We carry building materials, masts and tools to hill sites for utilities, and we build most of our own field equipment. Helicopters are dear and often unavailable for short lifts. We need a battery-electric heavy-lift multirotor drone that carries its load on a sling and drops it on command. We will build 40 a year for our crews.

A crew of two brings the aircraft on a trailer, opens it by hand, flies short trips and changes batteries between them. It works outdoors, in dust and showers, and stands on rough ground. If one motor stops, every part of the rotor layout must still lift, so that the pilot can land. The crew must be able to stop all motors from outside the rotors. Our vans already carry chargers for 88.8 V packs, and these stay.

Worn or bent parts should be replaceable one at a time from our own stores.

| Need | Target or limit |
|---|---|
| Load on the hook | 280 kg working, 400 kg at most |
| Hover with 400 kg | 9 minutes |
| Electrical power in that hover | 150 kW at most |
| Battery supply | 88.8 V nominal |
| Mass ready to fly, without load | 400 kg at most |
| Width over the rotors, in use | 6.5 m at most |
| Stowed on the trailer | 2.5 x 2.5 m, 2.1 m high at most |
| Any battery lifted by hand | 20 kg at most |
| Build cost at 40 a year | 130,000 euros each |

# The design

**What the brief comes down to**

1. I plan for 350 kg empty, so 750 kg with full load, or 7.36 kN of lift in hover. Nine minutes at 150 kW take 22.5 kWh. Control needs a good reserve of thrust above hover.

**Lift inside 6.5 m, with a motor to spare**

2. Sixteen rotors sit in eight coaxial pairs. Eight larger single rotors would fit too, but a stopped motor would leave its arm with no lift. Sixteen 1,473 mm rotors side by side, with the same tip gap, would span about 9.7 m.

3. The pairs stand on a radius of 2,100 mm. Neighbours are 1,607 mm apart, which leaves 134 mm between tips. The span is 2 x (2,100 + 736.5) = 5,673 mm.

4. At 2,237 rpm a pair lifts 570 + 355 = 925 N, so eight carry the 750 kg. At 2,890 rpm a pair gives 925 x (2,890/2,237)² = 1,544 N, or 1.68 times the weight in all.

5. Each motor drives its propeller directly. Hover takes 35 N m against 38 rated, and top speed 59 against 65 peak. Six arms would need 35 x 8/6 = 47 N m in hover, above the rating. Two 6005 bearings carry each shaft, and a collar on the shaft holds the pull of the upper propeller.

**Folding an arm that carries 1.6 kN m**

6. The arms fold upward at a radius of 1,040 mm, inboard of the swept discs. A hinge at the frame's corner would stow about 2.35 m high. Here the highest motor stands at about 1.88 m. The arm goes 110 degrees, past upright, and rests on ramps. An outer arm weighs about 15 kg without its leads, mostly at its end, so one person can lift it.

7. Peak thrust gives 1,544 N x 1.06 m = 1.64 kN m at the fold. Two pins 118 mm apart turn that into 13.9 kN each. Each half has two lugs at a pin, so a 12 mm eye in an 11.8 mm lug bears 49 MPa. The upper pin is the hinge. The lower is a pull-out lock pin, which goes into a second eye to hold the folded arm. Two set screws carry the open arm's weight, so that the lock pin slides unloaded.

8. Arm tubes are 70 x 2.5 mm in 7075. At the brace collar the peak moment is 1,544 N x 1.188 m = 1.83 kN m, or 212 MPa. Carbon tube would save about 10 kg of 750, but it costs more and takes drilled key holes badly. The cost aim speaks for aluminium.

**Keeping the root moment out of thin decks**

9. Unbraced, the moment at the outer root clamp would be 2.53 kN m. Over the 180 mm between clamps that is 14 kN, into 4 mm decks. So a strut runs from each arm down to the landing cage. I estimate 11 kN in it at proof load. It also pulls the collar inward with up to 8.7 kN. The arm tube takes part of this; a ring of eight ties could take all of it, at about 11.4 kN each. A 30 x 2 mm tie buckles at about 37 kN.

10. The struts bend the cage's legs and cross bars. An upright leg sees at least 260 MPa at proof load, which welded aluminium wouldn't bear, so the welded parts are S355 steel. The bolted cross beams and skids stay aluminium. All sixteen braces have one length and one threaded end, which takes up welding errors.

**Batteries that a person can lift**

11. Eight packs of 3.1 kWh give 24.9 kWh and weigh 15.0 kg each. Four would weigh 30 kg. They stand in wells between the arms, each on a hung tray, with a strap and a keyed plug.

12. The decks are octagons 1,000 mm across flats and 96 mm apart. Between them a closed, drained bay holds two copper ring bars. Each pack has a contactor and a 500 A fuse, and each controller a 250 A fuse, so a short in one of them doesn't take the rest down.

13. Controllers sit on the arms beside their motors. Inside each tube run two 25 mm² power pairs and one signal lead. They lie in two open coils, which give the slack for folding. Plastic bushes keep them off the closing faces.

14. Two separate 12 V rails hold the contactors shut through separate loops. Pulling the arming plug opens both loops, and so does the radio stop. Each loop has two stop receivers in series, and the flight controller cuts the throttles once both loops are open.

**Letting go of 400 kg**

15. Eight slings meet at a ring with a bought one-tonne release. Its latch ledge is an arc about its own pivot, so the servo works only against friction: 8 N m of its 25. The load then throws the beam open. The beam hangs 50 mm above the ground. A snagged load at full thrust pulls 12.3 - 3.4 = 8.9 kN and needs 8 x 8.9/3.9 = 18 N m, where a servo of 10 N m would stall. The release must be tested at that pull with grit in its latch.

**Making 40 a year**

- Laser-cut sheet: decks, walls, trays, pod sides, shelf, load ring, busbars, flanges and lugs. Threads are added in jigs. The bay panels are routed, since PC-ABS chars under a laser.
- Sawn tube: arms, braces, skids and cage. Legs, rungs and stubs are coped to their neighbours and welded; sleeves are bored and eyes drilled after welding.
- Milled 7075: clamps, fold sleeves, collars, bulkheads and motor plates, each shaped for few set-ups.
- Milled 6061: controller saddles and sling anchors.
- Turned: hinge pins, clevises, inserts, bushes, caps and posts. Hinge pins are hardened and ground.
- The canopy is drawn over one simple tool. There is no other shell.
- Bought: motors, controllers, propellers, packs, contactors, fuses, connectors, slings, release and avionics. The hub board is etched and assembled to our drawing.

**Assembly and service**

1. Weld the side and end frames, bore and drill them, then join them with beams and skids.
2. Lay on the bottom deck with trays, busbars and contactors.
3. Set the lower clamp halves and the walls, lay the root tubes in a levelling jig, then add the upper halves and the panels.
4. Push in the harnesses and wire the bay while it is open.
5. Close the top deck. Choke the slings on the load ring and on their anchors, then bolt the anchors up with the clamp bolts.
6. Fit collars, inner fold sleeves and braces. Set each brace to length, pin it, then lock it.
7. Thread the outer arms over their harnesses and pin them. Fit pods and controllers.
8. Fit avionics, canopy and hook. Test motor order and sense from a bench supply, then add propellers and packs.

A controller unplugs from its arm as it is unscrewed, once the motor's plug is pulled. A brace comes off with two shoulder screws.

**Check against the brief**

- Load, 280 and 400 kg: to be tested; by calculation, thrust reaches 1.68 times the weight at 400 kg.
- Hover, 9 minutes: 24.9 kWh at 150 kW lasts just under 10 minutes, with little reserve; to be tested. Nine minutes take 90% of new packs, so the capacity at which a worn or cold pack falls short has to be worked out.
- Power, 150 kW: 1,590 A x 88.8 V = 141 kW at 750 kg; to be tested. If wiring brings the empty mass to 368 kg, propellers of 56 in would take about 152 kW and miss. Those of 58 in take 152 x 56/58 = 147 kW at equal lift, which leaves 768 x (150/147)^(2/3) - 768 = 10 kg for thicker legs. Hover then takes 35 x 768/750 = 36 N m of the rated 38. If the 147 kW hold at sea level, air 4% thinner, some 400 m up, takes the full 150; a table of load against height is needed before release.
- Supply, 88.8 V: met, 24 cells in series x 3.7 V = 88.8 V. Question to the buyer: which plug do the vans' chargers have?
- Mass, 400 kg: 350 kg planned, perhaps 368 kg; to be weighed.
- Width in use, 6.5 m: met, 5.67 m.
- Stowed, 2.5 x 2.5 x 2.1 m: met, about 2.2 m square and 1.88 m high with blades folded.
- Battery, 20 kg: met, 15.0 kg.
- One motor stopped: the other gives about 570 x 1.67 = 951 N against the arm's share of 920 N at full load. At 768 kg the share is 942 N, and with 10 kg of thicker legs 954 N, beyond that motor: how the other arms make up for it must be calculated. Such thrust is above its continuous torque, so it only serves to land; to be tested.
- Stop from outside the rotors: provided by four receivers, two in series in each loop; to be tested. Both loops must open, so with one receiver in each, one stuck contact would defeat the stop. With both open, the flight controller also cuts the throttles, since one welded contactor would keep the bars live. A lost radio link alone doesn't stop the motors, since that would drop the aircraft.
- Dust and showers: bay, sockets and controllers are closed or potted, but motors are open for cooling; to be tested.
- Parts replaceable one at a time: missed for the cage's legs, which come only as welded frames, and for the pod bulkheads, which are bonded to their tubes. A cross beam comes out only once a side frame is unbolted and drawn aside. Met for braces, motors, controllers and blades. Question to the buyer: may these frames, and tubes with bulkheads bonded on, be kept in store as single parts?
- Cost, 130,000 euros: not costed; the parts list must be priced before release. Aluminium tube, laser-cut plate and the missing body shell serve it.

Other weak spots: at peak thrust each pack gives 483 A, nearly the full 500 A of its fuse and plug. With one pack lost, the other seven would give 3,860/7 = 551 A each: the flight controller must then cap the thrust, or packs, contactors, fuses and plugs need a higher rating. The upright legs may reach yield at proof load: the 260 MPa count on the skids to hold their feet firmly, but the skids bend, and the lug's offset adds more. The pull in the cross beams rises with it. The cross bars need their welded stubs to hold their ends stiff: freely supported, they would see about 1.7 kN m at proof load, far above yield. The cage's strength therefore counts as missed, and it needs a proof test before flight. First, the upright legs need a thicker wall, about 2 kg a millimetre for all four, worked out with the skids' bending, the lug's offset and the cross bars' ends so that nothing yields. The shut hook clears the ground by only 50 mm, so on rough ground the crew must clear the spot of stones before it lands. That need stays open: shorter slings must raise the hook, by as much as the buyer's sites ask.

**To do next**

The model that follows still has upright legs with a 3 mm wall.

1. Size the legs, then test the cage, the stop and the hook: these hold up its release.
2. Measure the power of one pair with its 58 in propellers before the rest are ordered.
3. Ask the buyer about the spares, the chargers' plug and the roughest ground.

design.py (build123d, millimetres) builds the pieces and their assembly, and ends with product, the parts list, where each made piece names the folder of its shop programs. Its other words: bodies: what moves as one, the first standing still; joins: how the copies of a body hold; joints: a tree, each at 0 in the pose drawn; stops: copies that meet at the end of a range; cables: drawn only; order: each copy with the way it comes from, and how far; show: about six seconds of the product at work; carries: the load of its use; yearly: how many are made in a year; spec: the ratings, loads, sizes and flows of such a product; drives: what moves each axis; tools: tool points with their payload; balances: it walks, flies, swims or balances. Part 1 of 3:

FILE: design.py
"""Heavy-lift cargo drone: eight folding arms, sixteen rotors in coaxial pairs, 280 to 400 kg on a sling."""

from functools import cache
from math import atan2, cos, degrees, hypot, pi, radians, sin, sqrt, tan

from build123d import *


# ---- Layout. An arm's frame has x outward along its tube and z = 0 on the tube's axis; a bay lies between two arms.
ARMS = 8
STEP = 360 / ARMS
HALF = radians(STEP / 2)
ARM_Z = 675
ROTOR_R, FOLD_R = 2100, 1040
CLAMP_R = (280, 460)
UPPER_ANGLES = (110, 20, 140, 74, 128, 158, 29, 70)
LOWER_ANGLES = (113, 25, 35, 91, 130, 164, 6, 76)
CLEAR = {3: 3.4, 4: 4.5, 5: 5.5, 6: 6.6, 8: 9}  # ISO 273, medium
PITCH = {3: 0.5, 4: 0.7, 5: 0.8, 6: 1, 8: 1.25, 16: 1.5}
LEAD_IN = 0.5

TUBE_D, TUBE_WALL = 70, 2.5
TUBE_START, TUBE_END = 262, ROTOR_R + 55
GRIP_D = TUBE_D + 0.15  # slit bores, open
LEAD_HOLE_R, LEAD_HOLE_D, ARM_SOCKET_L, ARM_SOCKET_RIM = 2024, 30, 37, 2
ARM_SOCKET_BODY_L, TAIL_T, TAIL_W, TAIL_HEEL, TAIL_EDGE = 15, 12, 20, 10, 3
TAIL_POWER, TAIL_SIGNAL = 32, 27  # where the leads leave the socket's tail, from its face
COIL_STARTS, COIL_R, COIL_PITCH, COIL_TURNS = (350, 1160), 20, 190, 3  # the harness's slack, in both tubes
SLIT = 2

# ---- Centre frame
DECK_FLAT, DECK_GAP, TOP_T, BOTTOM_T = 500, 96, 4, 4
DECK_TOP, DECK_FLOOR = ARM_Z + DECK_GAP / 2 + TOP_T, ARM_Z - DECK_GAP / 2
DECK_UNDER = DECK_FLOOR - BOTTOM_T
CLAMP_W, CLAMP_T, CLAMP_BOLT_Y = 108, 20, 44
BOSS, BOSS_H, BOSS_CORNER, BOSS_PLAY = (30, 12), 3.5, 3, 0.2  # on each clamp half, it stands in a slot of its deck
PANEL_R, PANEL_W, PANEL_T, DRAIN_AT, DRAIN_D = 272, 108, 3, (-30, 0), 6  # between the inner clamps, they shut the power bay
WALL_R, WALL_T, WALL_NOTCH = 491, 3, 38
TAB_Y, TAB_W, TAB_PLAY = 110, 30, 0.3
WINDOWS_Y, WINDOW = (-128, -92, -18, 18, 92, 128), (22, 58)
ARMING_Y, ARMING_Z, ARMING_EARS = -52, -18, 21
CANOPY_FLAT, CANOPY_TOP_FLAT, CANOPY_SKIRT, CANOPY_T = 182, 128, 28, 2
CANOPY_POST_R, CANOPY_POST_L, CANOPY_GAP, SEAL_W, SEAL_T = 112, 86, 2, 6, 3
POST_D, POST_L, POST_TAP = 10, 100, 14
WASHER_T = 1.6

# ---- Battery bays: in each pack, 24 pouch cells of 7 x 152 x 220 (550 Wh/L) reach up into the lid
PACK_R, PACK_L, PACK_W, PACK_H, PACK_LID, LID_EDGE = 386, 178, 160, 206, 36, 10
WELL_PLAY, WELL_CORNER, GUARD_T = 3.5, 14, 1.5
TRAY_T, TRAY_TOP = 3, DECK_UNDER - POST_L
TRAY_POSTS = ((285, 0), (484.5, -42), (484.5, 42))
STRAP_X, STRAP_W, STRAP_T, STRAP_FOOT, STRAP_PLATE = -20, 25, 1.5, (92, 112), 3.5
HANDLE_L, HANDLE_W, HANDLE_T, HANDLE_DEEP, HANDLE_PIN = 72, 132, 10, 8, 6  # raised, it leaves 112 x 50 for the hand
POLES, POLE_D, POLE_H = [(40 - PACK_L / 2, side * 22) for side in (-1, 1)], 20, 20  # minus, plus
SOCKET_AT, SOCKET_BODY, SOCKET_EARS, SOCKET_PITCH = (250, 34), (30, 58), 38, 28
SOCKET_UNDER, SOCKET_H, PLUG_NOSE, PLUG_H = 6, 12, 13, 18

# ---- Power bay: the fuses lie like spokes from the plus bar out to posts and contactors; the minus bar runs low round them
PLUS_R, MINUS_R, BUS_W, BUS_T, BUS_EAR_R = 76, 196, 24, 8, 52
INSULATOR_D, PLUS_LIFT, MINUS_LIFT, INSERT_L = 20, 45, 20, 9
PLUS_TOP, MINUS_TOP = DECK_FLOOR + PLUS_LIFT + BUS_T, DECK_FLOOR + MINUS_LIFT + BUS_T
FUSE_SPAN, FUSE_D, FUSE_L, FUSE_TAG, FUSE_TURN = 62, 22, 30, (15, 2), STEP / 3
SMALL_FUSE, SMALL_FUSE_AT = (50, 14, 14), (215, -22)
CONTACTOR, CONTACTOR_POLE, CONTACTOR_TAP, CONTACTOR_FEET, COIL_SOCKET = (54, 42, 51), 13, 11, ((-18, -12), (18, 12)), (0, -17)
CONTACTOR_R, CONTACTOR_H = PLUS_R + FUSE_SPAN + CONTACTOR_POLE, PLUS_TOP - DECK_FLOOR
ARM_MINUS_TURN, PACK_MINUS_TURN = 3.6, -13  # the minus bar's terminals, from an arm's line and from a bay's
CRIMP_T, ARM_CRIMP, PACK_CRIMP = 3, (16, 12.5, 12, 30), (21, 16.5, 22, 42)  # a lug's palm, its barrel, and where that starts and ends
TERMINAL_POST_H = PLUS_TOP - CRIMP_T - DECK_FLOOR

# ---- Avionics, on a shelf that closes the hatch over the busbars
HATCH_FLAT, HATCH_CORNER, SHELF_LAP, SHELF_T = 158, 60, 16, 3
SHELF_TOP = DECK_TOP + SHELF_T
CANOPY_H = SHELF_T + CANOPY_POST_L + CANOPY_T
BOARD_AT, BOARD_L, BOARD_W, BOARD_T, BOARD_LIFT = (0, -118), 144, 84, 1.6, 7
BOARD_HOLES = [(i * 67, j * 37) for i in (-1, 1) for j in (-1, 1)] + [(0, 0)]
ARM_PORTS, COIL_PORTS = ([(pitch * (k - (ARMS - 1) / 2), y) for k in range(ARMS)] for pitch, y in ((14.5, 34), (10, -35)))  # the middles of the board's sockets
FLIGHT_PORT, LINK_PORT, HOOK_PORT, RADAR_PORT = ((x, 13) for x in (0, -32, 30, 48))
INLETS, ARMING_PORTS, STOP_PORTS = ([(side * x, y) for side in (-1, 1)] for x, y in ((65, -22), (53, -16), (51.5, -31)))  # channel A, channel B
HARNESS_SLOT_AT, HARNESS_SLOT = (0, -56), (110, 24)
DECK_HOLE_R, DECK_HOLE_D, DECK_LEAD_D, DECK_LEAD_Y = 218, 18, 5, 3.5
GLAND_D, GLAND_STUB, GLAND_L, GLAND_NUT, GLAND_LEADS = 20, 10, 24, 6, ((-3.5, 5), (3.5, 4))  # M20 x 1.5; place and diameter of each lead
GROMMET_T, GROMMET_LIP, GROMMET_SQUEEZE, PLUG_SQUEEZE = 2, 3, 0.025, 0.7
DAMPERS, DAMPER_H = (64, 40), 8
LINK_AT, RADAR_AT, RADAR_SCREWS, RADAR_EAR = (0, 100), (215, 0), 45, 4
MODULE_R, STOP_PITCH, ANTENNA_AT, MAST_D, MAST_H = 385, 90, (225, -35), 30, 24  # the mast lifts a satellite antenna above the packs

# ---- Fold fitting
SLEEVE_D, SLEEVE_L, SLEEVE_STOP, SLEEVE_NECK = 82, 108, 10, 62
PIN_D, PIN_Z, PIN_PLAY, LOCK_PLAY = 12, 59, 0.04, 0.08
LUG_R, LUG_T, LUG_PLAY, LUG_FOOT, LUG_THROAT, LUG_SLOPE = 12, 12, 0.1, 30, 6.5, 25
GAP_FLOOR, GAP_CORNER = 39, 5.2
GAP_DEPTH, LUG_ROOT = 14, 8  # lift pulls on the lower lugs: they join behind their eyes, and a fillet leads them into the barrel
FOLD_RANGE = 110  # past upright, until each outer lug lies flat on a ramp of the other half
PARK_R, RAMP_START, LUG_BACK = 20, 17, 78  # the lock pin goes into a second eye, this far from the hinge, to lock the folded arm
FACE_BACK, NECK_EDGE = 0.15, 1.5
LEVEL_AT, LEVEL_SCREW, LEVEL_TAP = (-18, -36.5), (6, 12), 14  # two set screws bear the open arm, and are set so that the lock pin slides in
BUSH_BORE, BUSH_FLANGE, BUSH_L, BUSH_MOUTH, BUSH_PLAY = 32, 2, 9, 5, 0.1  # it keeps the harness in the middle, away from the closing faces
LUG_Y = 2 * LUG_T - LUG_PLAY
RIB_W, RIB_Z, RIB_FILLET = 20, 55, 8.5
RIB_SCREWS_X, RIB_SCREW_Z, RIB_SPOT = (-99, -81, -63, -45), 47, 10
SLIT_SAW_D, SLIT_SAW_AT = 63, (-62, 63)
KEYS_X, KEY_SPOT = (-88, -50), 0.5
PIN_HEAD, PIN_THREAD_L, PIN_ROOT, PIN_RELIEF, PIN_SLOT = (18, 5), 14, 6.2, 2, (2, 2.5)

# ---- Landing cage: a welded steel truss, since the struts lead the arms' root moment into it, 4.3 kN each in hover and 11 kN at proof load
SKID_X, SKID_Z, SKID_L = CLAMP_R[1] * cos(HALF), 25, 1180
UPRIGHT_Y, RAKED_Y = CLAMP_R[1] * sin(HALF), CLAMP_R[1] * cos(HALF)
LEG_D, LEG_WALL, RAKED_D, RAKED_WALL = 40, 3, 42, 4
SHOE_D, SHOE_L, SHOE_BORE, SHOE_BOLT = 46, 120, LEG_D + 1, 45  # bored in line after welding
FLANGE_T, FLANGE_W, VENT_D = 12, 56, 4
LEG_H = DECK_UNDER - FLANGE_T - SKID_Z
RAKE = degrees(atan2(SKID_X - UPRIGHT_Y, LEG_H))
BAR_D, BAR_WALL, BAR_Z, BEAM_Z, RUNG_Z = 32, 2.5, 226, 426, 300
STUB_D, STUB_WALL, STUB_L, STUB_BOLT, BAR_SHORT = 38, 2.8, 80, 62, 32
CROSS_BAR_WALL, BAR_STUB_D, BAR_STUB_WALL = 6, 40, 3.8
BAR_X = SKID_X - (BAR_Z - SKID_Z) * tan(radians(RAKE))
TONGUE_T, TONGUE_R, PIN_HOLE = 10, 12, 8.2
BAR_LUG_H, BAR_LUG_PLAY, LEG_LUG_H, LEG_LUG_FOOT = 38, 0.3, 22, 64
FOOT_D, FOOT_L, FOOT_END, FOOT_STRETCH = 50, 45, 10, 1

# ---- Braces: the eight ties and the eight struts have one length, which a threaded end sets from -3 to +6 in steps of 0.75
BRACE_D, BRACE_WALL = 30, 2
COLLAR_D, COLLAR_W, COLLAR_EAR_Z, COLLAR_FILLET, STRUT_Z = 84, 40, 57, 5.5, -62
COLLAR_R = FOLD_R - SLEEVE_L - COLLAR_W / 2  # it butts on the fold sleeve
COLLAR_SCREWS = [(RIB_W / 2, 50, side * COLLAR_W / 4) for side in (-1, 1)]
BRACE_PINS = hypot(COLLAR_R - CLAMP_R[1], ARM_Z + STRUT_Z - BAR_Z - BAR_LUG_H)
TIE_Y = (COLLAR_R * sin(HALF) - BRACE_PINS / 2) / cos(HALF)
LEG_PIN_R = CLAMP_R[1] + LEG_D / 2 + LEG_LUG_H
LEG_PIN_Z = ARM_Z + STRUT_Z - sqrt(BRACE_PINS**2 - (COLLAR_R - LEG_PIN_R) ** 2)
CLEVIS_THROAT, CLEVIS_NECK, CLEVIS_FLATS, CLEVIS_SLOT = 25, 35, 24.5, 10.8
SHOULDER_D, SHOULDER_L, SHOULDER_THREAD = 8, 25, 11  # ISO 7379: the nut seats on the shoulder and leaves the cheeks free
SPIGOT_D, SPIGOT_L, SPIGOT_BORE, SPIGOT_DEPTH = 25.6, 45, 18, 42
ROD_D, ROD_FREE, ROD_RUN_OUT, JAM_NUT, INSERT_RIM, INSERT_TAP = 16, 6, 3, (24, 8), 3, 36  # M16 x 1.5
INSERT_Z = -CLEVIS_NECK - ROD_FREE - JAM_NUT[1]
BRACE_L = BRACE_PINS - CLEVIS_NECK + INSERT_Z - INSERT_RIM

# ---- Pod
POD_W, POD_H, BULKHEAD_T, BULKHEAD_BORE = 94, 170, 12, 70.3
FAN_R, FAN_Y, FAN_Z, SPOKE_W, SPOKE_ANGLE, FAN_CORNER = 41, 37, 70, 4, 15, 2.5
PLATE_L, PLATE_W, PLATE_T, PLATE_SCREW_Y = POD_W - 2 * BULKHEAD_T, 84, 12, 33
PLATE_TAP, SIDE_TAP = 15, 11
PLATE_Z = POD_H / 2 - PLATE_T / 2
SIDE_T, SIDE_WINDOW, SIDE_WINDOW_Z = 3, (46, 42), 46
CAP_D, CAP_L, CAP_DEPTH, CAP_EDGE, CAP_PLAY = 78, 12, 8, 3, 0.2

# ---- Speed controllers
SADDLE_R, SADDLE_D, SADDLE_Y, SADDLE_Z, SADDLE_FILLET = 1940, 79, 40, 30, 6.5
HOOP_W, HOOP_GAP = 8, 9
SADDLE_L = 3 * HOOP_W + 2 * HOOP_GAP
SADDLE_EAR_Z, SADDLE_SCREW_Z = -55, -48
ESC_SCREWS, ESC_SEAT = ((12, 23), (-12, -23)), 25
ESC_START, ESC_FINS, ESC_END, ESC_H, ESC_T, BOOT_L = -97, -50, 63, 66, 31, 42
PHASE_Y, PHASES, POWER_LEAD_D, MOTOR_PLUG, NOSE_L = 60, (-11, 0, 11), 9, (12, 12, 36), 12  # 25 mm2 a lead

# ---- Motors and propellers, from the motor's mounting face
MOTOR_D, MOTOR_H, MOTOR_SPIGOT, MOTOR_PCD = 155, 78, 34, 64
STATOR_D, STATOR_BORE, STATOR_Z, STATOR_L, SLOTS, TOOTH_W = 140, 100, 14, 40, 36, 5
MAGNETS, MAGNET_T, AIR_GAP, YOKE_D = 42, 3, 0.6, 153
SHAFT_D, BEARING_D, BEARING_W, BEARINGS_Z = 25, 47, 12, (14, 46)  # bearing 6005
HUB_PCD, HUB_FLOOR, HUB_ROOF = 44, 10, 7
PROP_D, PIVOT_X, PIVOT_D, ROOT_R, ROOT_T = 1473, 46, 10, 23, 14
HUB_H, BLADE_Z = HUB_FLOOR + ROOT_T + HUB_ROOF, MOTOR_H + HUB_FLOOR + ROOT_T / 2
# At 2,237 rpm the upper rotor lifts 570 N and the lower, in its wake, 355 N: the eight pairs carry 750 kg, with 35 N m a motor.
# At 2,890 rpm, 59 N m and 18 kW they lift 1.7 times that, and twice the weight with the working load of 280 kg.
TOP_RPM, CAMBER = 2890, 0.03  # with the foil's own arch, 4 % of the chord
BLADE = (  # from the pivot: station, chord, thickness, pitch angle (24 in), share of the chord ahead of the pitch axis
    (8, 40, 12, 0, 0.5), (38, 43, 12, 0, 0.5), (70, 54, 13, 7, 0.46), (105, 76, 13, 16, 0.41), (145, 93, 12, 21, 0.38), (200, 98, 11, 21.5, 0.37),
    (275, 93, 10, 17, 0.37), (360, 84, 8, 13.5, 0.37), (450, 74, 7, 11, 0.37), (525, 63, 6, 9.5, 0.37), (590, 53, 5, 8.5, 0.36), (635, 44, 4, 8, 0.33),
    (PROP_D / 2 - PIVOT_X, 33, 3, 8, 0.22),
)

# ---- Slings and hook
SLING_R, WEB_W, WEB_T, SLING_WINDOW = 320, 36, 1.5, (32, 44)
ANCHOR_T, ANCHOR_W, ANCHOR_BAR, ANCHOR_HEEL, ANCHOR_SLOT, ANCHOR_EDGE = 12, 72, 20, 16, (12, 46), 1.5
RING_Z, RING_T, RING_FLAT, RING_BAR, RING_SLOT, RING_WINDOW, RING_EDGE = 100, 8, 86, 14, (8, 42), (72, 36), 1
SPLICE_R, SPLICE_Z, WEAR_Z = 90, 140, (146, 240)
HOOK_SCREWS, HOOK_FLANGE, HOOK_H, HOOK_BODY, HOOK_SLOT = 30, 6, 55, (68, 32), 14.2
JAW_AT, JAW_T, JAW_SEAT, JAW_DEPTH, JAW_RANGE, THROAT = (-24, -36), 14, -32, 18, 80, (24, -6)  # x and z from the ring's underside; the throat's width and roof
LATCH_AT, LATCH_R, LATCH_LEDGE, LATCH_RANGE, HOOK_PIN_D = (20, -14), 26, (16, 23), 20, 9

SCREWS = {  # ISO 4762: diameter and length
    "Clamp bolt": (8, 120), "Root key screw": (5, 20), "Sleeve screw": (5, 20), "Sleeve key screw": (5, 8), "Collar screw": (5, 20), "Pod bolt": (6, 90), "Plate screw": (6, 25),
    "Side screw": (4, 12), "Controller screw": (5, 35), "Motor screw": (8, 25), "Hub screw": (6, 40), "Stub bolt": (6, 50), "Skid bolt": (6, 55), "Post screw": (5, 12),
    "Deck screw": (4, 8), "Busbar screw": (5, 16), "Terminal screw": (8, 12), "Board screw": (3, 6), "Hook screw": (6, 16), "Canopy screw": (5, 12),
}
# The clamp bolts get 14 N m, which the tubes bear.
HIGH_TENSILE = ("Sleeve screw", "Collar screw", "Hub screw")
PATCHED, NUTTED = ("Canopy screw", "Deck screw"), ("Stub bolt", "Skid bolt")  # liquid thread lock would crack the ASA of canopy and radar
LOCKS = {name: ", nylon patch" if name in PATCHED else ", thread lock" for name in (*SCREWS, "Level screw") if name not in NUTTED}

CENTRED_UP, CENTRED_DOWN = (Align.CENTER, Align.CENTER, Align.MIN), (Align.CENTER, Align.CENTER, Align.MAX)
X, Y, Z = Vector(1, 0, 0), Vector(0, 1, 0), Vector(0, 0, 1)


def polar(r, angle):
    return r * cos(radians(angle)), r * sin(radians(angle))


def seat(point, way):
    """The place of a screw or nut that bears on point and stands out along way."""
    return Plane(origin=point, z_dir=way).location


def square(pcd):
    return [polar(pcd / 2, 45 + 90 * k) for k in range(4)]


def round_arms(points):
    return [(Rot(0, 0, STEP * (k + 0.5)) * Pos(*p)).position for k in range(ARMS) for p in points]


def round_bays(points):
    return [(Rot(0, 0, STEP * k) * Pos(*p)).position for k in range(ARMS) for p in points]


def on_circle(shape, radius):
    """The corners of a sketch that lie on a circle about its origin."""
    return [v for v in shape.vertices() if abs(hypot(v.X, v.Y) - radius) < 0.01]


def rims(part, radius, *heights):
    """The round edges of that radius at those heights."""
    return [e for e in part.edges().filter_by(GeomType.CIRCLE) if abs(e.radius - radius) < 0.01 and any(abs(e.arc_center.Z - z) < 0.01 for z in heights)]


def drill_point(d):
    return d / 2 / tan(radians(59))


@cache
def blind_hole(d, depth):
    """The room of a drilled hole, from the origin down."""
    with BuildPart() as hole:
        with BuildSketch(Plane.XZ):
            Polygon((0, 0), (0, -depth - drill_point(d)), (d / 2, -depth), (d / 2, 0), align=None)
        revolve(axis=Axis.Z)
    return hole.part


@cache
def tapped_hole(d, depth):
    """The room of a blind thread: the tap drill goes two pitches deeper."""
    with BuildPart() as hole:
        Cylinder(d / 2, depth, align=CENTRED_DOWN)
        add(blind_hole(d - PITCH[d], depth + 2 * PITCH[d]))
    return hole.part


# ======== Centre frame
CLAMP_BOLTS = round_arms([(r, side * CLAMP_BOLT_Y) for r in CLAMP_R for side in (-1, 1)])
CANOPY_POSTS = square(2 * CANOPY_POST_R)
STANDOFFS = [(BOARD_AT[0] + x, BOARD_AT[1] + y) for x, y in BOARD_HOLES]
SOCKET_SCREWS = [(SOCKET_AT[0], SOCKET_AT[1] + side * SOCKET_EARS) for side in (-1, 1)]
SHELF_SCREWS = [polar(HATCH_FLAT + SHELF_LAP / 2, STEP * k) for k in range(ARMS)]
STRAP_SCREWS = [(PACK_R + STRAP_X, side * sum(STRAP_FOOT) / 2) for side in (-1, 1)]
PLUS_MOUNTS, MINUS_MOUNTS = square(2 * BUS_EAR_R), [polar(MINUS_R, STEP * k - PACK_MINUS_TURN) for k in range(ARMS)]
PLUS_TERMINALS = [polar(PLUS_R, FUSE_TURN * n) for n in range(3 * ARMS)]
MINUS_TERMINALS = [polar(MINUS_R, STEP * k + turn) for k in range(ARMS) for turn in (PACK_MINUS_TURN, STEP / 2 - ARM_MINUS_TURN, STEP / 2 + ARM_MINUS_TURN)]
TERMINAL_POSTS = [polar(PLUS_R + FUSE_SPAN, STEP * k + FUSE_TURN * n) for k in range(ARMS) for n in (1, 2)]
CONTACTOR_SCREWS = [(p.X, p.Y) for p in round_bays([(CONTACTOR_R + x, y) for x, y in CONTACTOR_FEET])]
RADAR_HOLES = [(RADAR_AT[0], RADAR_AT[1] + side * RADAR_SCREWS) for side in (-1, 1)]


def octagon(flat, corner):
    with BuildSketch() as plan:
        RegularPolygon(flat, ARMS, major_radius=False, rotation=STEP / 2)
        fillet(plan.vertices(), corner)
    return plan.sketch


@cache
def deck_outline():
    """What both decks share: the octagon, the battery wells, the slots for the walls' tabs and the clamps' bosses, and the clamps' bolt holes."""
    with BuildSketch() as deck:
        add(octagon(DECK_FLAT, 30))
        with PolarLocations(PACK_R, ARMS):
            RectangleRounded(PACK_L + 2 * WELL_PLAY, PACK_W + 2 * WELL_PLAY, WELL_CORNER, mode=Mode.SUBTRACT)
        with PolarLocations(WALL_R + WALL_T / 2, ARMS), Locations((0, -TAB_Y), (0, TAB_Y)):
            Rectangle(WALL_T + 2 * TAB_PLAY, TAB_W + 2 * TAB_PLAY, mode=Mode.SUBTRACT)
        with PolarLocations(0, ARMS, STEP / 2), Locations(*[(r, 0) for r in CLAMP_R]):
            RectangleRounded(BOSS[1] + 2 * BOSS_PLAY, BOSS[0] + 2 * BOSS_PLAY, BOSS_CORNER, mode=Mode.SUBTRACT)
        with Locations(*CLAMP_BOLTS):
            Circle(CLEAR[8] / 2, mode=Mode.SUBTRACT)
    return deck.sketch


@cache
def make_top_deck():
    with BuildPart() as deck:
        with BuildSketch():
            add(deck_outline())
            with PolarLocations(0, ARMS), Locations(SOCKET_AT):
                RectangleRounded(SOCKET_BODY[0] + 1, SOCKET_BODY[1] + 1, 3, mode=Mode.SUBTRACT)
            add(octagon(HATCH_FLAT, HATCH_CORNER), mode=Mode.SUBTRACT)
            with PolarLocations(DECK_HOLE_R, ARMS, STEP / 2):
                Circle(DECK_HOLE_D / 2, mode=Mode.SUBTRACT)
        extrude(amount=TOP_T)
        with Locations(*round_bays(SOCKET_SCREWS + STRAP_SCREWS), *SHELF_SCREWS):
            Hole(4 / 2)  # M4
    return deck.part


@cache
def make_avionics_shelf():
    with BuildPart() as shelf:
        with BuildSketch():
            add(octagon(HATCH_FLAT + SHELF_LAP, HATCH_CORNER + SHELF_LAP))
            with Locations(HARNESS_SLOT_AT):
                SlotOverall(*HARNESS_SLOT, mode=Mode.SUBTRACT)
        extrude(amount=SHELF_T)
        with Locations(*SHELF_SCREWS):
            Hole(CLEAR[4] / 2)
        with Locations(*CANOPY_POSTS):
            Hole(CLEAR[5] / 2)
        with Locations(*STANDOFFS):
            Hole(4.2 / 2)  # M3 clinch standoffs
    return shelf.part


@cache
def make_bottom_deck():
    with BuildPart() as deck:
        with BuildSketch():
            add(deck_outline())
            with PolarLocations(SLING_R, ARMS, STEP / 2):
                RectangleRounded(*SLING_WINDOW, 3, mode=Mode.SUBTRACT)  # room for the eye over its anchor
            with PolarLocations(400, ARMS, STEP / 2):
                RectangleRounded(64, 56, 16, mode=Mode.SUBTRACT)
            Circle(GLAND_D / 2 + 0.25, mode=Mode.SUBTRACT)  # the gland of the hook's and the radar's leads
            with PolarLocations(PANEL_R + PANEL_T / 2, ARMS):
                Rectangle(PANEL_T + 2 * TAB_PLAY, TAB_W + 2 * TAB_PLAY, mode=Mode.SUBTRACT)
            with Locations(DRAIN_AT):
                Circle(DRAIN_D / 2, mode=Mode.SUBTRACT)  # it drains the power bay, and the barometer breathes through it
        extrude(amount=BOTTOM_T)
        with Locations(*round_bays(TRAY_POSTS), *PLUS_MOUNTS, *MINUS_MOUNTS, *CONTACTOR_SCREWS):
            Hole(CLEAR[5] / 2)
        with Locations(*TERMINAL_POSTS):
            Hole(CLEAR[8] / 2)
        with Locations(*RADAR_HOLES):
            Hole(4 / 2)  # M4
    return deck.part


ARMING_SCREWS = [(ARMING_Y, ARMING_Z + side * ARMING_EARS) for side in (-1, 1)]


@cache
def make_side_wall():
    half = round(WALL_R * tan(HALF)) - 1
    with BuildPart() as wall:
        with BuildSketch():
            Rectangle(2 * half, DECK_GAP)
            with Locations((-TAB_Y, 0), (TAB_Y, 0)):
                Rectangle(TAB_W, DECK_GAP + 2 * TOP_T)
            with Locations((-half, 0), (half, 0)):
                SlotCenterToCenter(6, 2 * WALL_NOTCH, mode=Mode.SUBTRACT)
            with Locations(*[(y, 0) for y in WINDOWS_Y]):
                RectangleRounded(*WINDOW, 6, mode=Mode.SUBTRACT)
        extrude(amount=WALL_T)
        with Locations(*ARMING_SCREWS):
            Hole(3 / 2)  # M3
    return wall.part


@cache
def make_bay_panel():
    """It stands in a slot of the bottom deck, and is bedded in sealant all round."""
    with BuildPart() as panel:
        with BuildSketch():
            Rectangle(PANEL_W, DECK_GAP - TAB_PLAY, align=(Align.CENTER, Align.MIN))
            Rectangle(TAB_W, BOTTOM_T, align=(Align.CENTER, Align.MAX))
        extrude(amount=PANEL_T)
    return panel.part


SEAT_Y = (TUBE_D - GRIP_D) / 2  # the seat is a little wider than the tube, and touches it at its crown


@cache
def clamp_boss():
    with BuildSketch() as boss:
        RectangleRounded(*BOSS, BOSS_CORNER)
    return boss.sketch


@cache
def make_root_clamp():
    """Half of a split clamp; the tube runs along z."""
    back = Plane(origin=(0, DECK_GAP / 2, 0), x_dir=X, z_dir=Y)
    with BuildPart() as clamp:
        with BuildSketch():
            with Locations((0, SLIT / 4)):
                Rectangle(CLAMP_W, DECK_GAP / 2 - SLIT / 4, align=(Align.CENTER, Align.MIN))
            with Locations((0, SEAT_Y)):
                Circle(GRIP_D / 2, mode=Mode.SUBTRACT)
        extrude(amount=CLAMP_T / 2, both=True)
        chamfer(rims(clamp, GRIP_D / 2, -CLAMP_T / 2, CLAMP_T / 2), LEAD_IN)
        extrude(back * clamp_boss(), BOSS_H)
        with Locations(*[seat((side * CLAMP_BOLT_Y, DECK_GAP / 2, 0), Y) for side in (-1, 1)]):
            Hole(CLEAR[8] / 2)
        with Locations(back):
            Hole(5 / 2)  # M5 for the key screw
    return clamp.part


def canopy_body(wall, below=0):
    """The canopy's outside, or the room wall within it; below: how far the skirt runs on under the rim."""
    height, lean = CANOPY_H, tan(radians(4))
    slope = atan2(CANOPY_FLAT - CANOPY_SKIRT * lean - CANOPY_TOP_FLAT, height - CANOPY_SKIRT)
    rows = ((-below, CANOPY_FLAT + below * lean - wall), (CANOPY_SKIRT - wall * 0.4, CANOPY_FLAT - CANOPY_SKIRT * lean - wall), (height - wall, CANOPY_TOP_FLAT - wall / cos(slope) + wall * tan(slope)))
    with BuildPart() as body:
        for z, flat in rows:
            with BuildSketch(Plane.XY.offset(z)):
                add(octagon(flat, flat - CANOPY_TOP_FLAT + 30))
        loft(ruled=True)
    return body.part


@cache
def make_canopy():
    with BuildPart() as canopy:
        add(canopy_body(0, below=-CANOPY_GAP))
        add(canopy_body(CANOPY_T), mode=Mode.SUBTRACT)
        with Locations(*CANOPY_POSTS):
            Hole(CLEAR[5] / 2)
    return canopy.part


def post(length):
    with BuildPart() as rod:
        Cylinder(POST_D / 2, length, align=CENTRED_UP)
        chamfer(rod.edges().filter_by(GeomType.CIRCLE), LEAD_IN)
        with Locations(seat((0, 0, length), Z), seat((0, 0, 0), -Z)):
            add(tapped_hole(5, POST_TAP), mode=Mode.SUBTRACT)  # M5
    return rod.part


@cache
def make_tray_post():
    return post(POST_L)


@cache
def make_canopy_post():
    return post(CANOPY_POST_L)


@cache
def make_battery_tray():
    inner, outer = TRAY_POSTS[0][0] - PACK_R, TRAY_POSTS[1][0] - PACK_R
    with BuildPart() as tray:
        with BuildSketch() as plan:
            Polygon((inner - 9, -30), (inner + 20, -PACK_W / 2), (outer + 9, -PACK_W / 2), (outer + 9, PACK_W / 2), (inner + 20, PACK_W / 2), (inner - 9, 30), align=None)
            fillet(plan.vertices(), 12)
            with GridLocations(80, 64, 2, 2):
                RectangleRounded(58, 46, 10, mode=Mode.SUBTRACT)
        extrude(amount=TRAY_T)
        with Locations(*[(r - PACK_R, y) for r, y in TRAY_POSTS]):
            Hole(CLEAR[5] / 2)
    return tray.part


def busbar(radius, terminals, mounts):
    """A ring with a terminal for each controller and for each pack; a mount that lies inside the ring gets an ear."""
    with BuildPart() as bar:
        with BuildSketch():
            Circle(radius + BUS_W / 2)
            Circle(radius - BUS_W / 2, mode=Mode.SUBTRACT)
            for ear in (Vector(p) for p in mounts if hypot(*p) < radius - BUS_W / 2):
                SlotCenterPoint(ear.normalized() * (ear.length + radius) / 2, ear, INSULATOR_D)
        extrude(amount=BUS_T)
        with Locations(*terminals):
            Hole(8 / 2)  # M8
        with Locations(*mounts):
            Hole(CLEAR[5] / 2)
    return bar.part


@cache
def make_plus_busbar():
    return busbar(PLUS_R, PLUS_TERMINALS, PLUS_MOUNTS)


@cache
def make_minus_busbar():
    return busbar(MINUS_R, MINUS_TERMINALS, MINUS_MOUNTS)


@cache
def make_hub_board():
    with BuildPart() as board:
        with BuildSketch():
            RectangleRounded(BOARD_L, BOARD_W, 3)
            with Locations(*BOARD_HOLES):
                Circle(3.2 / 2, mode=Mode.SUBTRACT)
        extrude(amount=BOARD_T)
    return board.part


def both_faces(part):
    """The edges of a plate's upper and lower face."""
    layers = part.edges().group_by(Axis.Z)
    return layers[0] + layers[-1]


@cache
def ring_plan():
    with BuildSketch() as plan:
        RegularPolygon(RING_FLAT, ARMS, major_radius=False)
        fillet(plan.vertices(), 20)
        with PolarLocations(RING_FLAT - RING_BAR - RING_SLOT[0] / 2, ARMS, STEP / 2):
            RectangleRounded(*RING_SLOT, 2.5, mode=Mode.SUBTRACT)
    return plan.sketch


@cache
def load_ring_blank():
    with BuildPart() as blank:
        extrude(ring_plan(), RING_T)
        with BuildSketch():
            RectangleRounded(*RING_WINDOW, 6)
            with GridLocations(2 * HOOK_SCREWS, 2 * HOOK_SCREWS, 2, 2):
                Circle(CLEAR[6] / 2)
        extrude(amount=RING_T, mode=Mode.SUBTRACT)
    return blank.part


@cache
def make_load_ring():
    with BuildPart() as ring:
        add(load_ring_blank())
        chamfer([e for e in both_faces(ring) if hypot(e.center().X, e.center().Y) > 2 * HOOK_SCREWS], RING_EDGE)  # the edges that the slings meet
    return ring.part


@cache
def anchor_plan():
    """From the inner root clamp, whose bolts hold it, out to the bar that takes the sling's eye."""
    bar, start = SLING_R - CLAMP_R[0], (Align.MIN, Align.CENTER)
    with BuildSketch() as plan:
        with Locations((-ANCHOR_HEEL, 0)):
            Rectangle(ANCHOR_HEEL + CLAMP_T / 2, CLAMP_W, align=start)
        Rectangle(bar + ANCHOR_BAR / 2, ANCHOR_W, align=start)
        fillet(plan.vertices(), 6)
        with Locations((bar - ANCHOR_BAR / 2 - ANCHOR_SLOT[0] / 2, 0)):
            RectangleRounded(*ANCHOR_SLOT, 4.5, mode=Mode.SUBTRACT)
    return plan.sketch


@cache
def make_sling_anchor():
    with BuildPart() as anchor:
        extrude(anchor_plan(), ANCHOR_T, dir=-Z)
        chamfer(both_faces(anchor), ANCHOR_EDGE)
        with GridLocations(0, 2 * CLAMP_BOLT_Y, 1, 2):
            Hole(8 / 2)  # M8
    return anchor.part


# ======== Arms
def tube(d, wall, start, end):
    """A length of tube along x."""
    with BuildPart() as length:
        with BuildSketch(Plane.YZ.offset(start)):
            Circle(d / 2)
            Circle(d / 2 - wall, mode=Mode.SUBTRACT)
        extrude(amount=end - start)
    return length.part


ROOT_TUBE_L, OUTER_TUBE_START = FOLD_R - SLEEVE_STOP - BUSH_FLANGE - TUBE_START, FOLD_R + SLEEVE_STOP + BUSH_FLANGE
SLEEVE_KEYS = [((x, side * (SLEEVE_D / 2 - KEY_SPOT), 0), Y * side) for side in (1, -1) for x in KEYS_X]
ROOT_TUBE_KEYS = [((CLAMP_R[0] - TUBE_START, 0, TUBE_D / 2), Z)] + [((FOLD_R + x - TUBE_START, side * TUBE_D / 2, 0), Y * side) for side in (1, -1) for x in KEYS_X]
OUTER_TUBE_KEYS = [((FOLD_R - x - OUTER_TUBE_START, side * TUBE_D / 2, 0), Y * side) for side in (1, -1) for x in KEYS_X]
BULKHEADS_X = (-(POD_W - BULKHEAD_T) / 2, (POD_W - BULKHEAD_T) / 2)


@cache
def make_root_tube():
    with BuildPart() as arm:
        add(tube(TUBE_D, TUBE_WALL, 0, ROOT_TUBE_L))
        with Locations(*[seat(*key) for key in ROOT_TUBE_KEYS]):
            Hole(CLEAR[5] / 2, 2 * TUBE_WALL)
    return arm.part


@cache
def make_outer_tube():
    with BuildPart() as arm:
        add(tube(TUBE_D, TUBE_WALL, 0, TUBE_END - OUTER_TUBE_START))
        with Locations(*[seat(*key) for key in OUTER_TUBE_KEYS]):
            Hole(CLEAR[5] / 2, 2 * TUBE_WALL)
        with Locations(*[seat((ROTOR_R + x - OUTER_TUBE_START, 0, 0), Y) for x in BULKHEADS_X]):
            Hole(CLEAR[6] / 2)
        with Locations(seat((LEAD_HOLE_R - OUTER_TUBE_START, 0, 0), Y)):
            Hole(LEAD_HOLE_D / 2)
    return arm.part


@cache
def sleeve_section():
    """The barrel with its clamping rib, across the tube."""
    with BuildSketch() as section:
        Circle(SLEEVE_D / 2)
        Rectangle(RIB_W, RIB_Z, align=(Align.CENTER, Align.MIN))
        fillet([v for v in on_circle(section, SLEEVE_D / 2) if v.Y > 1], RIB_FILLET)
        fillet(section.vertices().group_by(Axis.Y)[-1], 2)
    return section.sketch


def on_lug(s, side):
    """s from the hinge toward the parking eye; side 1 is on the lug's stop face, -1 on the ramp that the other half's lug comes to lie on."""
    return Vector(0, PIN_Z) + Vector(*polar(s, 90 + FOLD_RANGE / 2)) + Vector(*polar(side * LUG_R, FOLD_RANGE / 2))


RAMP_END = (LUG_FOOT - polar(LUG_R, FOLD_RANGE / 2)[0]) / sin(radians(FOLD_RANGE / 2))
EYES = [(0, 0, PIN_Z), (0, 0, -PIN_Z), (on_lug(PARK_R, 0).X, 0, on_lug(PARK_R, 0).Y)]  # hinge, lock, parking


@cache
def knuckle_section(joined=False):
    """Across the tube: above and below the barrel, an outer lug, a gap and an inner lug; above, also the ramp. Joined, it has no lower gap."""
    with BuildSketch() as section:
        Circle(SLEEVE_D / 2)
        Rectangle(2 * LUG_Y, SLEEVE_D)
        Rectangle(2 * LUG_Y, on_lug(RAMP_END, 1).Y + 1, align=(Align.CENTER, Align.MIN))
        with Locations((-LUG_Y, 0)):
            Rectangle(LUG_Y + LUG_T - LUG_PLAY, PIN_Z + LUG_R + 1, align=(Align.MIN, Align.MAX))
        fillet([v for v in on_circle(section, SLEEVE_D / 2) if abs(v.Y) > 1 and abs(v.X) > LUG_T], RIB_FILLET)
        with Locations(*[(-LUG_T / 2, side * (GAP_FLOOR + PIN_Z / 2)) for side in ((1,) if joined else (-1, 1))]):
            RectangleRounded(LUG_T + 2 * LUG_PLAY, PIN_Z, GAP_CORNER, mode=Mode.SUBTRACT)
    return section.sketch


def lug_side(*back):
    """A lug from the side: the corners of its back, then the eye, and a throat that clears the other half."""
    pin = Vector(0, PIN_Z)
    throat = Vector(LUG_THROAT - FACE_BACK, PIN_Z - sqrt((LUG_R + LUG_THROAT) ** 2 - (LUG_THROAT - FACE_BACK) ** 2))
    chin = pin + (throat - pin).normalized() * LUG_R
    with BuildSketch() as side:
        with BuildLine():
            Polyline((-FACE_BACK, throat.Y), (-FACE_BACK, 0), (-LUG_FOOT, 0), *back)
            ThreePointArc(back[-1], (LUG_R, PIN_Z), chin)
            RadiusArc(chin, (-FACE_BACK, throat.Y), -LUG_THROAT)
        make_face()
    return side.sketch


@cache
def knuckle_side():
    """The lower lugs slope back; the upper ones rise along their stop face, round the parking eye."""
    crown = Vector(0, PIN_Z) + Vector(*polar(LUG_R, 90 + LUG_SLOPE))
    lower, upper = lug_side((-LUG_FOOT, crown.Y - (LUG_FOOT + crown.X) * tan(radians(LUG_SLOPE))), crown), lug_side((-LUG_FOOT, LUG_BACK), on_lug(RAMP_END, 1), on_lug(0, 1))
    with BuildSketch() as side:
        add(lower)
        mirror(about=Plane.XZ, mode=Mode.REPLACE)
        add(upper)
    return side.sketch


@cache
def ramp_side():
    """Beside the inner lug: a flat under the other half's outer lug, and behind it the ramp."""
    flat, front = SLEEVE_D / 2, on_lug(RAMP_START, -1)
    with BuildSketch() as side:
        Polygon((-FACE_BACK, -flat), (-FACE_BACK, flat), (front.X, flat), front, on_lug(RAMP_END, -1), (-LUG_FOOT, -flat), align=None)
        fillet(side.vertices().sort_by_distance((front.X, flat, 0))[0], LUG_THROAT)
    return side.sketch


@cache
def make_fold_sleeve():
    """Half of the fold fitting; turned end for end, its lugs fall into the other half's gaps."""
    flank, foot = Plane.XZ.offset(LUG_PLAY - LUG_T), Plane.YZ.offset(-LUG_FOOT) * knuckle_section(joined=True)
    with BuildPart() as lanes:
        extrude(flank * knuckle_side(), SLEEVE_D, dir=-Y)
        extrude(flank * ramp_side(), SLEEVE_D, dir=Y)
    with BuildPart() as root:
        with BuildSketch(Plane.XY), Locations((-LUG_FOOT - LUG_ROOT, -SLEEVE_D / 2 - LUG_ROOT)):
            Rectangle(LUG_ROOT, LUG_ROOT + 3, align=(Align.MIN, Align.MIN))
            Circle(LUG_ROOT, mode=Mode.SUBTRACT)
        revolve(axis=Axis.X, revolution_arc=180)
        extrude(foot, LUG_ROOT, dir=-X, mode=Mode.INTERSECT)
    with BuildPart() as sleeve:
        extrude(foot, LUG_FOOT - GAP_DEPTH, dir=X)
        extrude(Plane.YZ.offset(-GAP_DEPTH) * knuckle_section(), GAP_DEPTH + LUG_R + 1, dir=X)
        add(lanes.part, mode=Mode.INTERSECT)
        extrude(Plane.YZ.offset(-SLEEVE_L) * sleeve_section(), SLEEVE_L - LUG_FOOT, dir=X)
        with BuildSketch(Plane.XY):
            mouth, bore = GRIP_D / 2, SLEEVE_NECK / 2
            Polygon((-FACE_BACK, 0), (-FACE_BACK, bore + NECK_EDGE), (-FACE_BACK - NECK_EDGE, bore), (-SLEEVE_STOP, bore), (-SLEEVE_STOP, mouth),
                    (LEAD_IN - SLEEVE_L, mouth), (-SLEEVE_L, mouth + LEAD_IN), (-SLEEVE_L, 0), align=None)
        revolve(axis=Axis.X, mode=Mode.SUBTRACT)
        with BuildSketch(Plane.XZ), Locations((SLIT_SAW_AT[0] - SLEEVE_L / 2, SLIT_SAW_AT[1])):
            SlotCenterToCenter(SLEEVE_L, SLIT_SAW_D)
        extrude(amount=SLIT / 2, both=True, mode=Mode.SUBTRACT)
        with Locations(*[seat(eye, Y) for eye in EYES]):
            Hole(PIN_D / 2)
        with Locations(seat((-FACE_BACK, *LEVEL_AT), X)):
            add(tapped_hole(LEVEL_SCREW[0], LEVEL_TAP), mode=Mode.SUBTRACT)  # M6
        with Locations(*[seat((x, RIB_W / 2, RIB_SCREW_Z), Y) for x in RIB_SCREWS_X]):
            Hole(5 / 2)  # M5 beyond the slit
            Hole(CLEAR[5] / 2, RIB_W / 2)
            Cylinder(RIB_SPOT / 2, RIB_FILLET, align=CENTRED_UP, mode=Mode.SUBTRACT)
        with Locations(*[seat(*key) for key in SLEEVE_KEYS]):
            Hole(5 / 2, SLEEVE_STOP)  # M5 for the key screws
            Cylinder(RIB_SPOT / 2, 1, align=CENTRED_UP, mode=Mode.SUBTRACT)
        add(root.part)
    return sleeve.part


@cache
def make_neck_bush():
    """Its flange is shut in between the tube's end and the sleeve's neck; both mouths are rounded."""
    with BuildPart() as bush:
        Cylinder(TUBE_D / 2 - BUSH_PLAY, BUSH_FLANGE, align=CENTRED_DOWN)
        Cylinder(SLEEVE_NECK / 2 - BUSH_PLAY, BUSH_L, align=CENTRED_UP)
        chamfer(rims(bush, SLEEVE_NECK / 2 - BUSH_PLAY, BUSH_L), LEAD_IN)
        Hole(BUSH_BORE / 2)
        fillet(rims(bush, BUSH_BORE / 2, -BUSH_FLANGE, BUSH_L), BUSH_MOUTH)
    return bush.part


PIN_L = 2 * LUG_Y + 0.3


@cache
def make_hinge_pin():
    """Its shank stands proud of the lugs, so that the nut doesn't pinch them; reliefs and slot are round, for the quench."""
    shank, head, high, tip, r = (PIN_D - PIN_PLAY) / 2, PIN_HEAD[0] / 2, PIN_HEAD[1], -PIN_L - PIN_THREAD_L, PIN_RELIEF / 2
    with BuildPart() as pin:
        with BuildSketch(Plane.XZ):
            Polygon((0, high), (0, tip), (3, tip), (4, tip + 1), (4, -PIN_L),  # M8
                    (shank - LEAD_IN, -PIN_L), (shank, LEAD_IN - PIN_L), (shank, 0), (head, 0), (head, high - 1), (head - 1, high), align=None)
            with Locations((shank, -r), (PIN_ROOT / 2 + r, -PIN_L - r)):
                Circle(r, mode=Mode.SUBTRACT)
        revolve(axis=Axis.Z)
        with BuildSketch(Plane.YZ), Locations((0, high)):
            SlotOverall(2 * PIN_SLOT[1], PIN_SLOT[0], rotation=90)  # holds it while the nut is run on
        extrude(amount=head, both=True, mode=Mode.SUBTRACT)
    return pin.part


@cache
def collar_section():
    with BuildSketch() as section:
        Circle(COLLAR_D / 2)
        Rectangle(RIB_W, COLLAR_EAR_Z, align=(Align.CENTER, Align.MIN))
        Rectangle(2 * (TIE_Y + TONGUE_R), TONGUE_T)
        Rectangle(TONGUE_T, TONGUE_R - STRUT_Z, align=(Align.CENTER, Align.MAX))
        fillet(on_circle(section, COLLAR_D / 2), COLLAR_FILLET)
    return section.sketch


@cache
def make_brace_collar():
    """The tube runs along z; two tongues take the ties, the third the strut."""
    with BuildPart() as collar:
        extrude(collar_section(), COLLAR_W / 2, both=True)
        Hole(GRIP_D / 2)
        chamfer(rims(collar, GRIP_D / 2, -COLLAR_W / 2, COLLAR_W / 2), LEAD_IN)
        Box(SLIT, COLLAR_EAR_Z, COLLAR_W, align=(Align.CENTER, Align.MIN, Align.CENTER), mode=Mode.SUBTRACT)
        with Locations(seat((-TIE_Y, 0, 0), Y), seat((TIE_Y, 0, 0), Y), seat((0, STRUT_Z, 0), X)):
            Hole(PIN_HOLE / 2)
        with Locations(*[seat(p, X) for p in COLLAR_SCREWS]):
            Hole(5 / 2)  # M5 beyond the slit
            Hole(CLEAR[5] / 2, RIB_W / 2)
    return collar.part


@cache
def fork(shank_d):
    """The pin crosses at the origin, along y; the shank points down."""
    end = -CLEVIS_NECK - SPIGOT_L
    with BuildPart() as clevis:
        with BuildSketch(Plane.XZ):
            body, shank = BRACE_D / 2, shank_d / 2
            Polygon((0, TONGUE_R), (0, end), (shank - 1, end), (shank, end + 1), (shank, -CLEVIS_NECK), (body, -CLEVIS_NECK), (body, TONGUE_R - 3), (body - 3, TONGUE_R), align=None)
        revolve(axis=Axis.Z)
        with Locations((0, 0, -CLEVIS_THROAT)):
            Box(2 * BRACE_D, CLEVIS_SLOT, 2 * BRACE_D, align=CENTRED_UP, mode=Mode.SUBTRACT)
            with GridLocations(0, CLEVIS_FLATS + 10, 1, 2):
                Box(2 * BRACE_D, 10, 2 * BRACE_D, align=CENTRED_UP, mode=Mode.SUBTRACT)
        with Locations(seat((0, 0, 0), Y)):
            Hole(PIN_HOLE / 2)
    return clevis.part


@cache
def make_clevis():
    with BuildPart() as clevis:
        add(fork(SPIGOT_D))
        with Locations(seat((0, 0, -CLEVIS_NECK - SPIGOT_L), -Z)):
            add(blind_hole(SPIGOT_BORE, SPIGOT_DEPTH), mode=Mode.SUBTRACT)
    return clevis.part


@cache
def make_rod_clevis():
    """The brace's adjustable end: its shank is threaded M16 x 1.5."""
    return fork(ROD_D)


@cache
def make_brace_insert():
    """Bonded into the brace's tube; the jam nut bears on z = 0."""
    end = -INSERT_RIM - SPIGOT_L
    with BuildPart() as insert:
        Cylinder(BRACE_D / 2, INSERT_RIM, align=CENTRED_DOWN)
        Cylinder(SPIGOT_D / 2, -end, align=CENTRED_DOWN)
        chamfer(rims(insert, SPIGOT_D / 2, end), 1)
        Hole((ROD_D - PITCH[ROD_D]) / 2)
        Hole(ROD_D / 2, INSERT_TAP)  # M16 x 1.5
    return insert.part


@cache
def make_brace_tube():
    with BuildPart() as brace:
        add(tube(BRACE_D, BRACE_WALL, 0, BRACE_L))
    return brace.part


# ======== Pods
@cache
def fan_windows():
    """Three windows above the bore and three below it, parted by spokes."""
    with BuildSketch() as windows:
        with Locations((0, FAN_Z)):
            Rectangle(2 * FAN_Y, FAN_Z - 30, align=(Align.CENTER, Align.MAX))
        Circle(FAN_R, mode=Mode.SUBTRACT)
        for side in (-1, 1):
            Rectangle(SPOKE_W, 2 * POD_H, rotation=side * SPOKE_ANGLE, mode=Mode.SUBTRACT)
        fillet(windows.vertices(), FAN_CORNER)
        mirror(about=Plane.XZ)
    return windows.sketch


@cache
def make_pod_bulkhead():
    with BuildPart() as bulkhead:
        with BuildSketch():
            RectangleRounded(POD_W, POD_H, 4)
            Circle(BULKHEAD_BORE / 2, mode=Mode.SUBTRACT)
            add(fan_windows(), mode=Mode.SUBTRACT)
            with GridLocations(2 * PLATE_SCREW_Y, 2 * PLATE_Z, 2, 2):
                Circle(CLEAR[6] / 2, mode=Mode.SUBTRACT)
        extrude(amount=BULKHEAD_T / 2, both=True)
        chamfer(rims(bulkhead, BULKHEAD_BORE / 2, -BULKHEAD_T / 2, BULKHEAD_T / 2), LEAD_IN)
        with Locations(seat((POD_W / 2, 0, 0), X)):
            Hole(6 / 2)  # M6 beyond the tube
            Hole(CLEAR[6] / 2, POD_W / 2)
    return bulkhead.part


PLATE_SCREWS = [((i * PLATE_L / 2, j * PLATE_SCREW_Y, -PLATE_T / 2), X * i) for i in (-1, 1) for j in (-1, 1)]
SIDE_SCREWS = [((0, j * PLATE_W / 2, -PLATE_T / 2), Y * j) for j in (-1, 1)]


@cache
def make_motor_plate():
    with BuildPart() as plate:
        Box(PLATE_L, PLATE_W, PLATE_T, align=CENTRED_DOWN)
        Hole(MOTOR_SPIGOT / 2)
        chamfer(rims(plate, MOTOR_SPIGOT / 2, 0, -PLATE_T), LEAD_IN)
        with Locations(*square(MOTOR_PCD)):
            Hole(CLEAR[8] / 2)
        with Locations(*[seat(*s) for s in PLATE_SCREWS]):
            add(tapped_hole(6, PLATE_TAP), mode=Mode.SUBTRACT)  # M6
        with Locations(*[seat(*s) for s in SIDE_SCREWS]):
            add(tapped_hole(4, SIDE_TAP), mode=Mode.SUBTRACT)  # M4
    return plate.part


@cache
def make_pod_side():
    with BuildPart() as side:
        with BuildSketch():
            RectangleRounded(PLATE_L - 0.6, POD_H - 1, 2)
            with GridLocations(0, 2 * SIDE_WINDOW_Z, 1, 2):
                RectangleRounded(*SIDE_WINDOW, 8, mode=Mode.SUBTRACT)
            RectangleRounded(SIDE_WINDOW[0] - 10, 18, 6, mode=Mode.SUBTRACT)
            with GridLocations(0, 2 * PLATE_Z, 1, 2):
                Circle(CLEAR[4] / 2, mode=Mode.SUBTRACT)
        extrude(amount=SIDE_T)
    return side.part


@cache
def make_tube_cap():
    with BuildPart() as cap:
        Cylinder(CAP_D / 2, CAP_L, align=CENTRED_UP)
        fillet(rims(cap, CAP_D / 2, CAP_L), CAP_EDGE)
        Cylinder(TUBE_D / 2 + CAP_PLAY, CAP_DEPTH, align=CENTRED_UP, mode=Mode.SUBTRACT)
        chamfer(rims(cap, TUBE_D / 2 + CAP_PLAY, 0), LEAD_IN)
    return cap.part


@cache
def saddle_section():
    with BuildSketch() as section:
        Circle(SADDLE_D / 2)
        Rectangle(2 * SADDLE_Y, 2 * SADDLE_Z)
        Rectangle(RIB_W, -SADDLE_EAR_Z, align=(Align.CENTER, Align.MAX))
        fillet(on_circle(section, SADDLE_D / 2), SADDLE_FILLET)
    return section.sketch


SADDLE_HOLES = [((side * SADDLE_Y, side * z, x), X * side) for side in (1, -1) for x, z in ESC_SCREWS]


@cache
def make_controller_saddle():
    """Three hoops over the tube, a pad on each side, and a slit below; the tube runs along z."""
    with BuildPart() as saddle:
        extrude(saddle_section(), SADDLE_L / 2, both=True)
        Hole(GRIP_D / 2)
        chamfer(rims(saddle, GRIP_D / 2, -SADDLE_L / 2, SADDLE_L / 2), LEAD_IN)
        with Locations(*[(0, SADDLE_Z + 1, side * (HOOP_W + HOOP_GAP) / 2) for side in (-1, 1)]):
            Box(2 * SADDLE_Y, SADDLE_Z, HOOP_GAP, align=(Align.CENTER, Align.MIN, Align.CENTER), mode=Mode.SUBTRACT)
        Box(SLIT, -SADDLE_EAR_Z, SADDLE_L, align=(Align.CENTER, Align.MAX, Align.CENTER), mode=Mode.SUBTRACT)
        with Locations(*[seat(*h) for h in SADDLE_HOLES]):
            Hole(5 / 2, SADDLE_Y / 2)  # M5
        with Locations(seat((RIB_W / 2, SADDLE_SCREW_Z, 0), X)):
            Hole(5 / 2)  # M5 beyond the slit
            Hole(CLEAR[5] / 2, RIB_W / 2)
    return saddle.part

# ======== Landing cage: tubes lie along x, and a coped end sits on a tube that crosses the origin
RAKED_L = LEG_H / cos(radians(RAKE))


@cache
def make_upright_leg():
    with BuildPart() as leg:
        add(tube(LEG_D, LEG_WALL, 0, LEG_H))
        Hole(SHOE_D / 2)
    return leg.part


@cache
def make_raked_leg():
    with BuildPart() as leg:
        add(tube(RAKED_D, RAKED_WALL, 0, RAKED_L + RAKED_D))
        split(bisect_by=Plane(origin=(RAKED_L, 0, 0), z_dir=polar(1, RAKE)), keep=Keep.BOTTOM)
        Hole(SHOE_D / 2)
    return leg.part


@cache
def make_rung():
    with BuildPart() as rung:
        add(tube(BAR_D, BAR_WALL, 0, 2 * UPRIGHT_Y))
        with Locations((0, 0), (2 * UPRIGHT_Y, 0)):
            Hole(LEG_D / 2)
        with Locations(seat((UPRIGHT_Y, 0, -BAR_D / 2), -Z)):
            Hole(VENT_D / 2, BAR_D / 2)  # vent and drain
    return rung.part


@cache
def make_beam_stub():
    with BuildPart() as stub:
        add(tube(STUB_D, STUB_WALL, 0, STUB_L))
        Hole(LEG_D / 2)
        with Locations((STUB_BOLT, 0)):
            Hole(CLEAR[6] / 2)
    return stub.part


@cache
def make_bar_stub():
    """Welded to the raked leg and to the cross bar, it carries the moment between them."""
    with BuildPart() as stub:
        add(tube(BAR_STUB_D, BAR_STUB_WALL, 0, STUB_L))
        with Locations(Rot(0, RAKE, 0)):
            Hole(RAKED_D / 2)
        with Locations((STUB_BOLT, 0)):
            Hole(CLEAR[6] / 2)
    return stub.part


@cache
def make_cross_bar():
    with BuildPart() as bar:
        add(tube(BAR_D, CROSS_BAR_WALL, BAR_SHORT - BAR_X, BAR_X - BAR_SHORT))
        with GridLocations(2 * (BAR_X - STUB_BOLT), 0, 2, 1):
            Hole(CLEAR[6] / 2)
        with Locations(seat((0, 0, -BAR_D / 2), -Z)):
            Hole(VENT_D / 2, BAR_D / 2)  # vent and drain
    return bar.part


@cache
def make_cross_beam():
    with BuildPart() as beam:
        add(tube(BAR_D, BAR_WALL, BAR_SHORT - SKID_X, SKID_X - BAR_SHORT))
        with GridLocations(2 * (SKID_X - STUB_BOLT), 0, 2, 1):
            Hole(CLEAR[6] / 2)
    return beam.part


SKID_BOLTS = [side * (y + SHOE_BOLT) for y in (UPRIGHT_Y, RAKED_Y) for side in (-1, 1)]


@cache
def make_skid():
    with BuildPart() as skid:
        add(tube(LEG_D, BAR_WALL, -SKID_L / 2, SKID_L / 2))
        with Locations(*[(x, 0) for x in SKID_BOLTS]):
            Hole(CLEAR[6] / 2)
    return skid.part


@cache
def make_skid_sleeve():
    with BuildPart() as sleeve:
        add(tube(SHOE_D, (SHOE_D - SHOE_BORE) / 2, -SHOE_L / 2, SHOE_L / 2))
        with Locations((SHOE_BOLT, 0)):
            Hole(CLEAR[6] / 2)
    return sleeve.part


@cache
def make_leg_flange():
    with BuildPart() as flange:
        with BuildSketch():
            RectangleRounded(FLANGE_W, CLAMP_W + 4, 12)
        extrude(amount=FLANGE_T)
        Hole(VENT_D / 2)
        with GridLocations(0, 2 * CLAMP_BOLT_Y, 1, 2):
            Hole(8 / 2)  # M8
    return flange.part


@cache
def make_leg_lug():
    with BuildPart() as lug:
        with BuildSketch():
            nose = polar(TONGUE_R, 45)
            with BuildLine():
                Polyline(nose, (4 - LEG_LUG_H, LEG_LUG_FOOT / 2), (-LEG_LUG_H, LEG_LUG_FOOT / 2), (-LEG_LUG_H, -LEG_LUG_FOOT / 2), (4 - LEG_LUG_H, -LEG_LUG_FOOT / 2), (nose[0], -nose[1]))
                ThreePointArc((nose[0], -nose[1]), (TONGUE_R, 0), nose)
            make_face()
        extrude(amount=TONGUE_T)
        Hole(PIN_HOLE / 2)
    return lug.part


@cache
def make_bar_lug():
    """It stands askew on the cross bar, in its arm's plane: hence the long eye."""
    eye = round(BAR_D / cos(HALF) + TONGUE_T * tan(HALF) + 1)
    with BuildPart() as lug:
        with BuildSketch():
            SlotOverall(eye + 16, BAR_D + 16)
            with Locations((0, BAR_LUG_H)):
                Circle(TONGUE_R)
            Polygon((-TONGUE_R, BAR_LUG_H), (-2 * TONGUE_R, 10), (2 * TONGUE_R, 10), (TONGUE_R, BAR_LUG_H), align=None)
            with Locations((0, -BAR_LUG_PLAY)):  # it slides on freely, and rests on the bar for welding
                SlotOverall(eye, BAR_D + 2 * BAR_LUG_PLAY, mode=Mode.SUBTRACT)
        extrude(amount=TONGUE_T)
        with Locations((0, BAR_LUG_H)):
            Hole(PIN_HOLE / 2)
    return lug.part


# ======== Bought: the motor, with its inside
def turned(*profile):
    """A solid of revolution about z from its corners (radius, height)."""
    with BuildPart() as solid:
        with BuildSketch(Plane.XZ):
            Polygon(*profile, align=None)
        revolve(axis=Axis.Z)
    return solid.part


STATOR_TOP, BEARING_TOP = STATOR_Z + STATOR_L, BEARINGS_Z[1] + BEARING_W


@cache
def make_motor_base():
    rim, seat_r, spigot, carrier = MOTOR_D / 2 - 3, BEARING_D / 2, MOTOR_SPIGOT / 2 - 0.03, STATOR_BORE / 2
    with BuildPart() as base:
        add(turned((13, -3), (spigot, -3), (spigot, 0), (rim - 3, 0), (rim, 3), (rim, 6), (40, 6), (40, 18), (27, 18), (27, 32), (carrier - 3, 32), (carrier - 3, STATOR_Z), (carrier, STATOR_Z),
                   (carrier, STATOR_TOP), (carrier - 3, STATOR_TOP), (carrier - 3, 36), (27, 36), (27, BEARING_TOP), (seat_r, BEARING_TOP), (seat_r, BEARINGS_Z[1]), (21, BEARINGS_Z[1]),
                   (21, BEARINGS_Z[0] + BEARING_W), (seat_r, BEARINGS_Z[0] + BEARING_W), (seat_r, 3), (13, 3)))
        with PolarLocations(rim - 6, 12):
            Box(6, 26, 12, mode=Mode.SUBTRACT)
        with Locations(*square(MOTOR_PCD)):
            Cylinder(8 / 2, 16, align=CENTRED_UP, mode=Mode.SUBTRACT)
        with Locations(*[(x, PHASE_Y) for x in PHASES]):
            Hole(POWER_LEAD_D / 2 + 0.25)  # the phase leads come in here
    return base.part
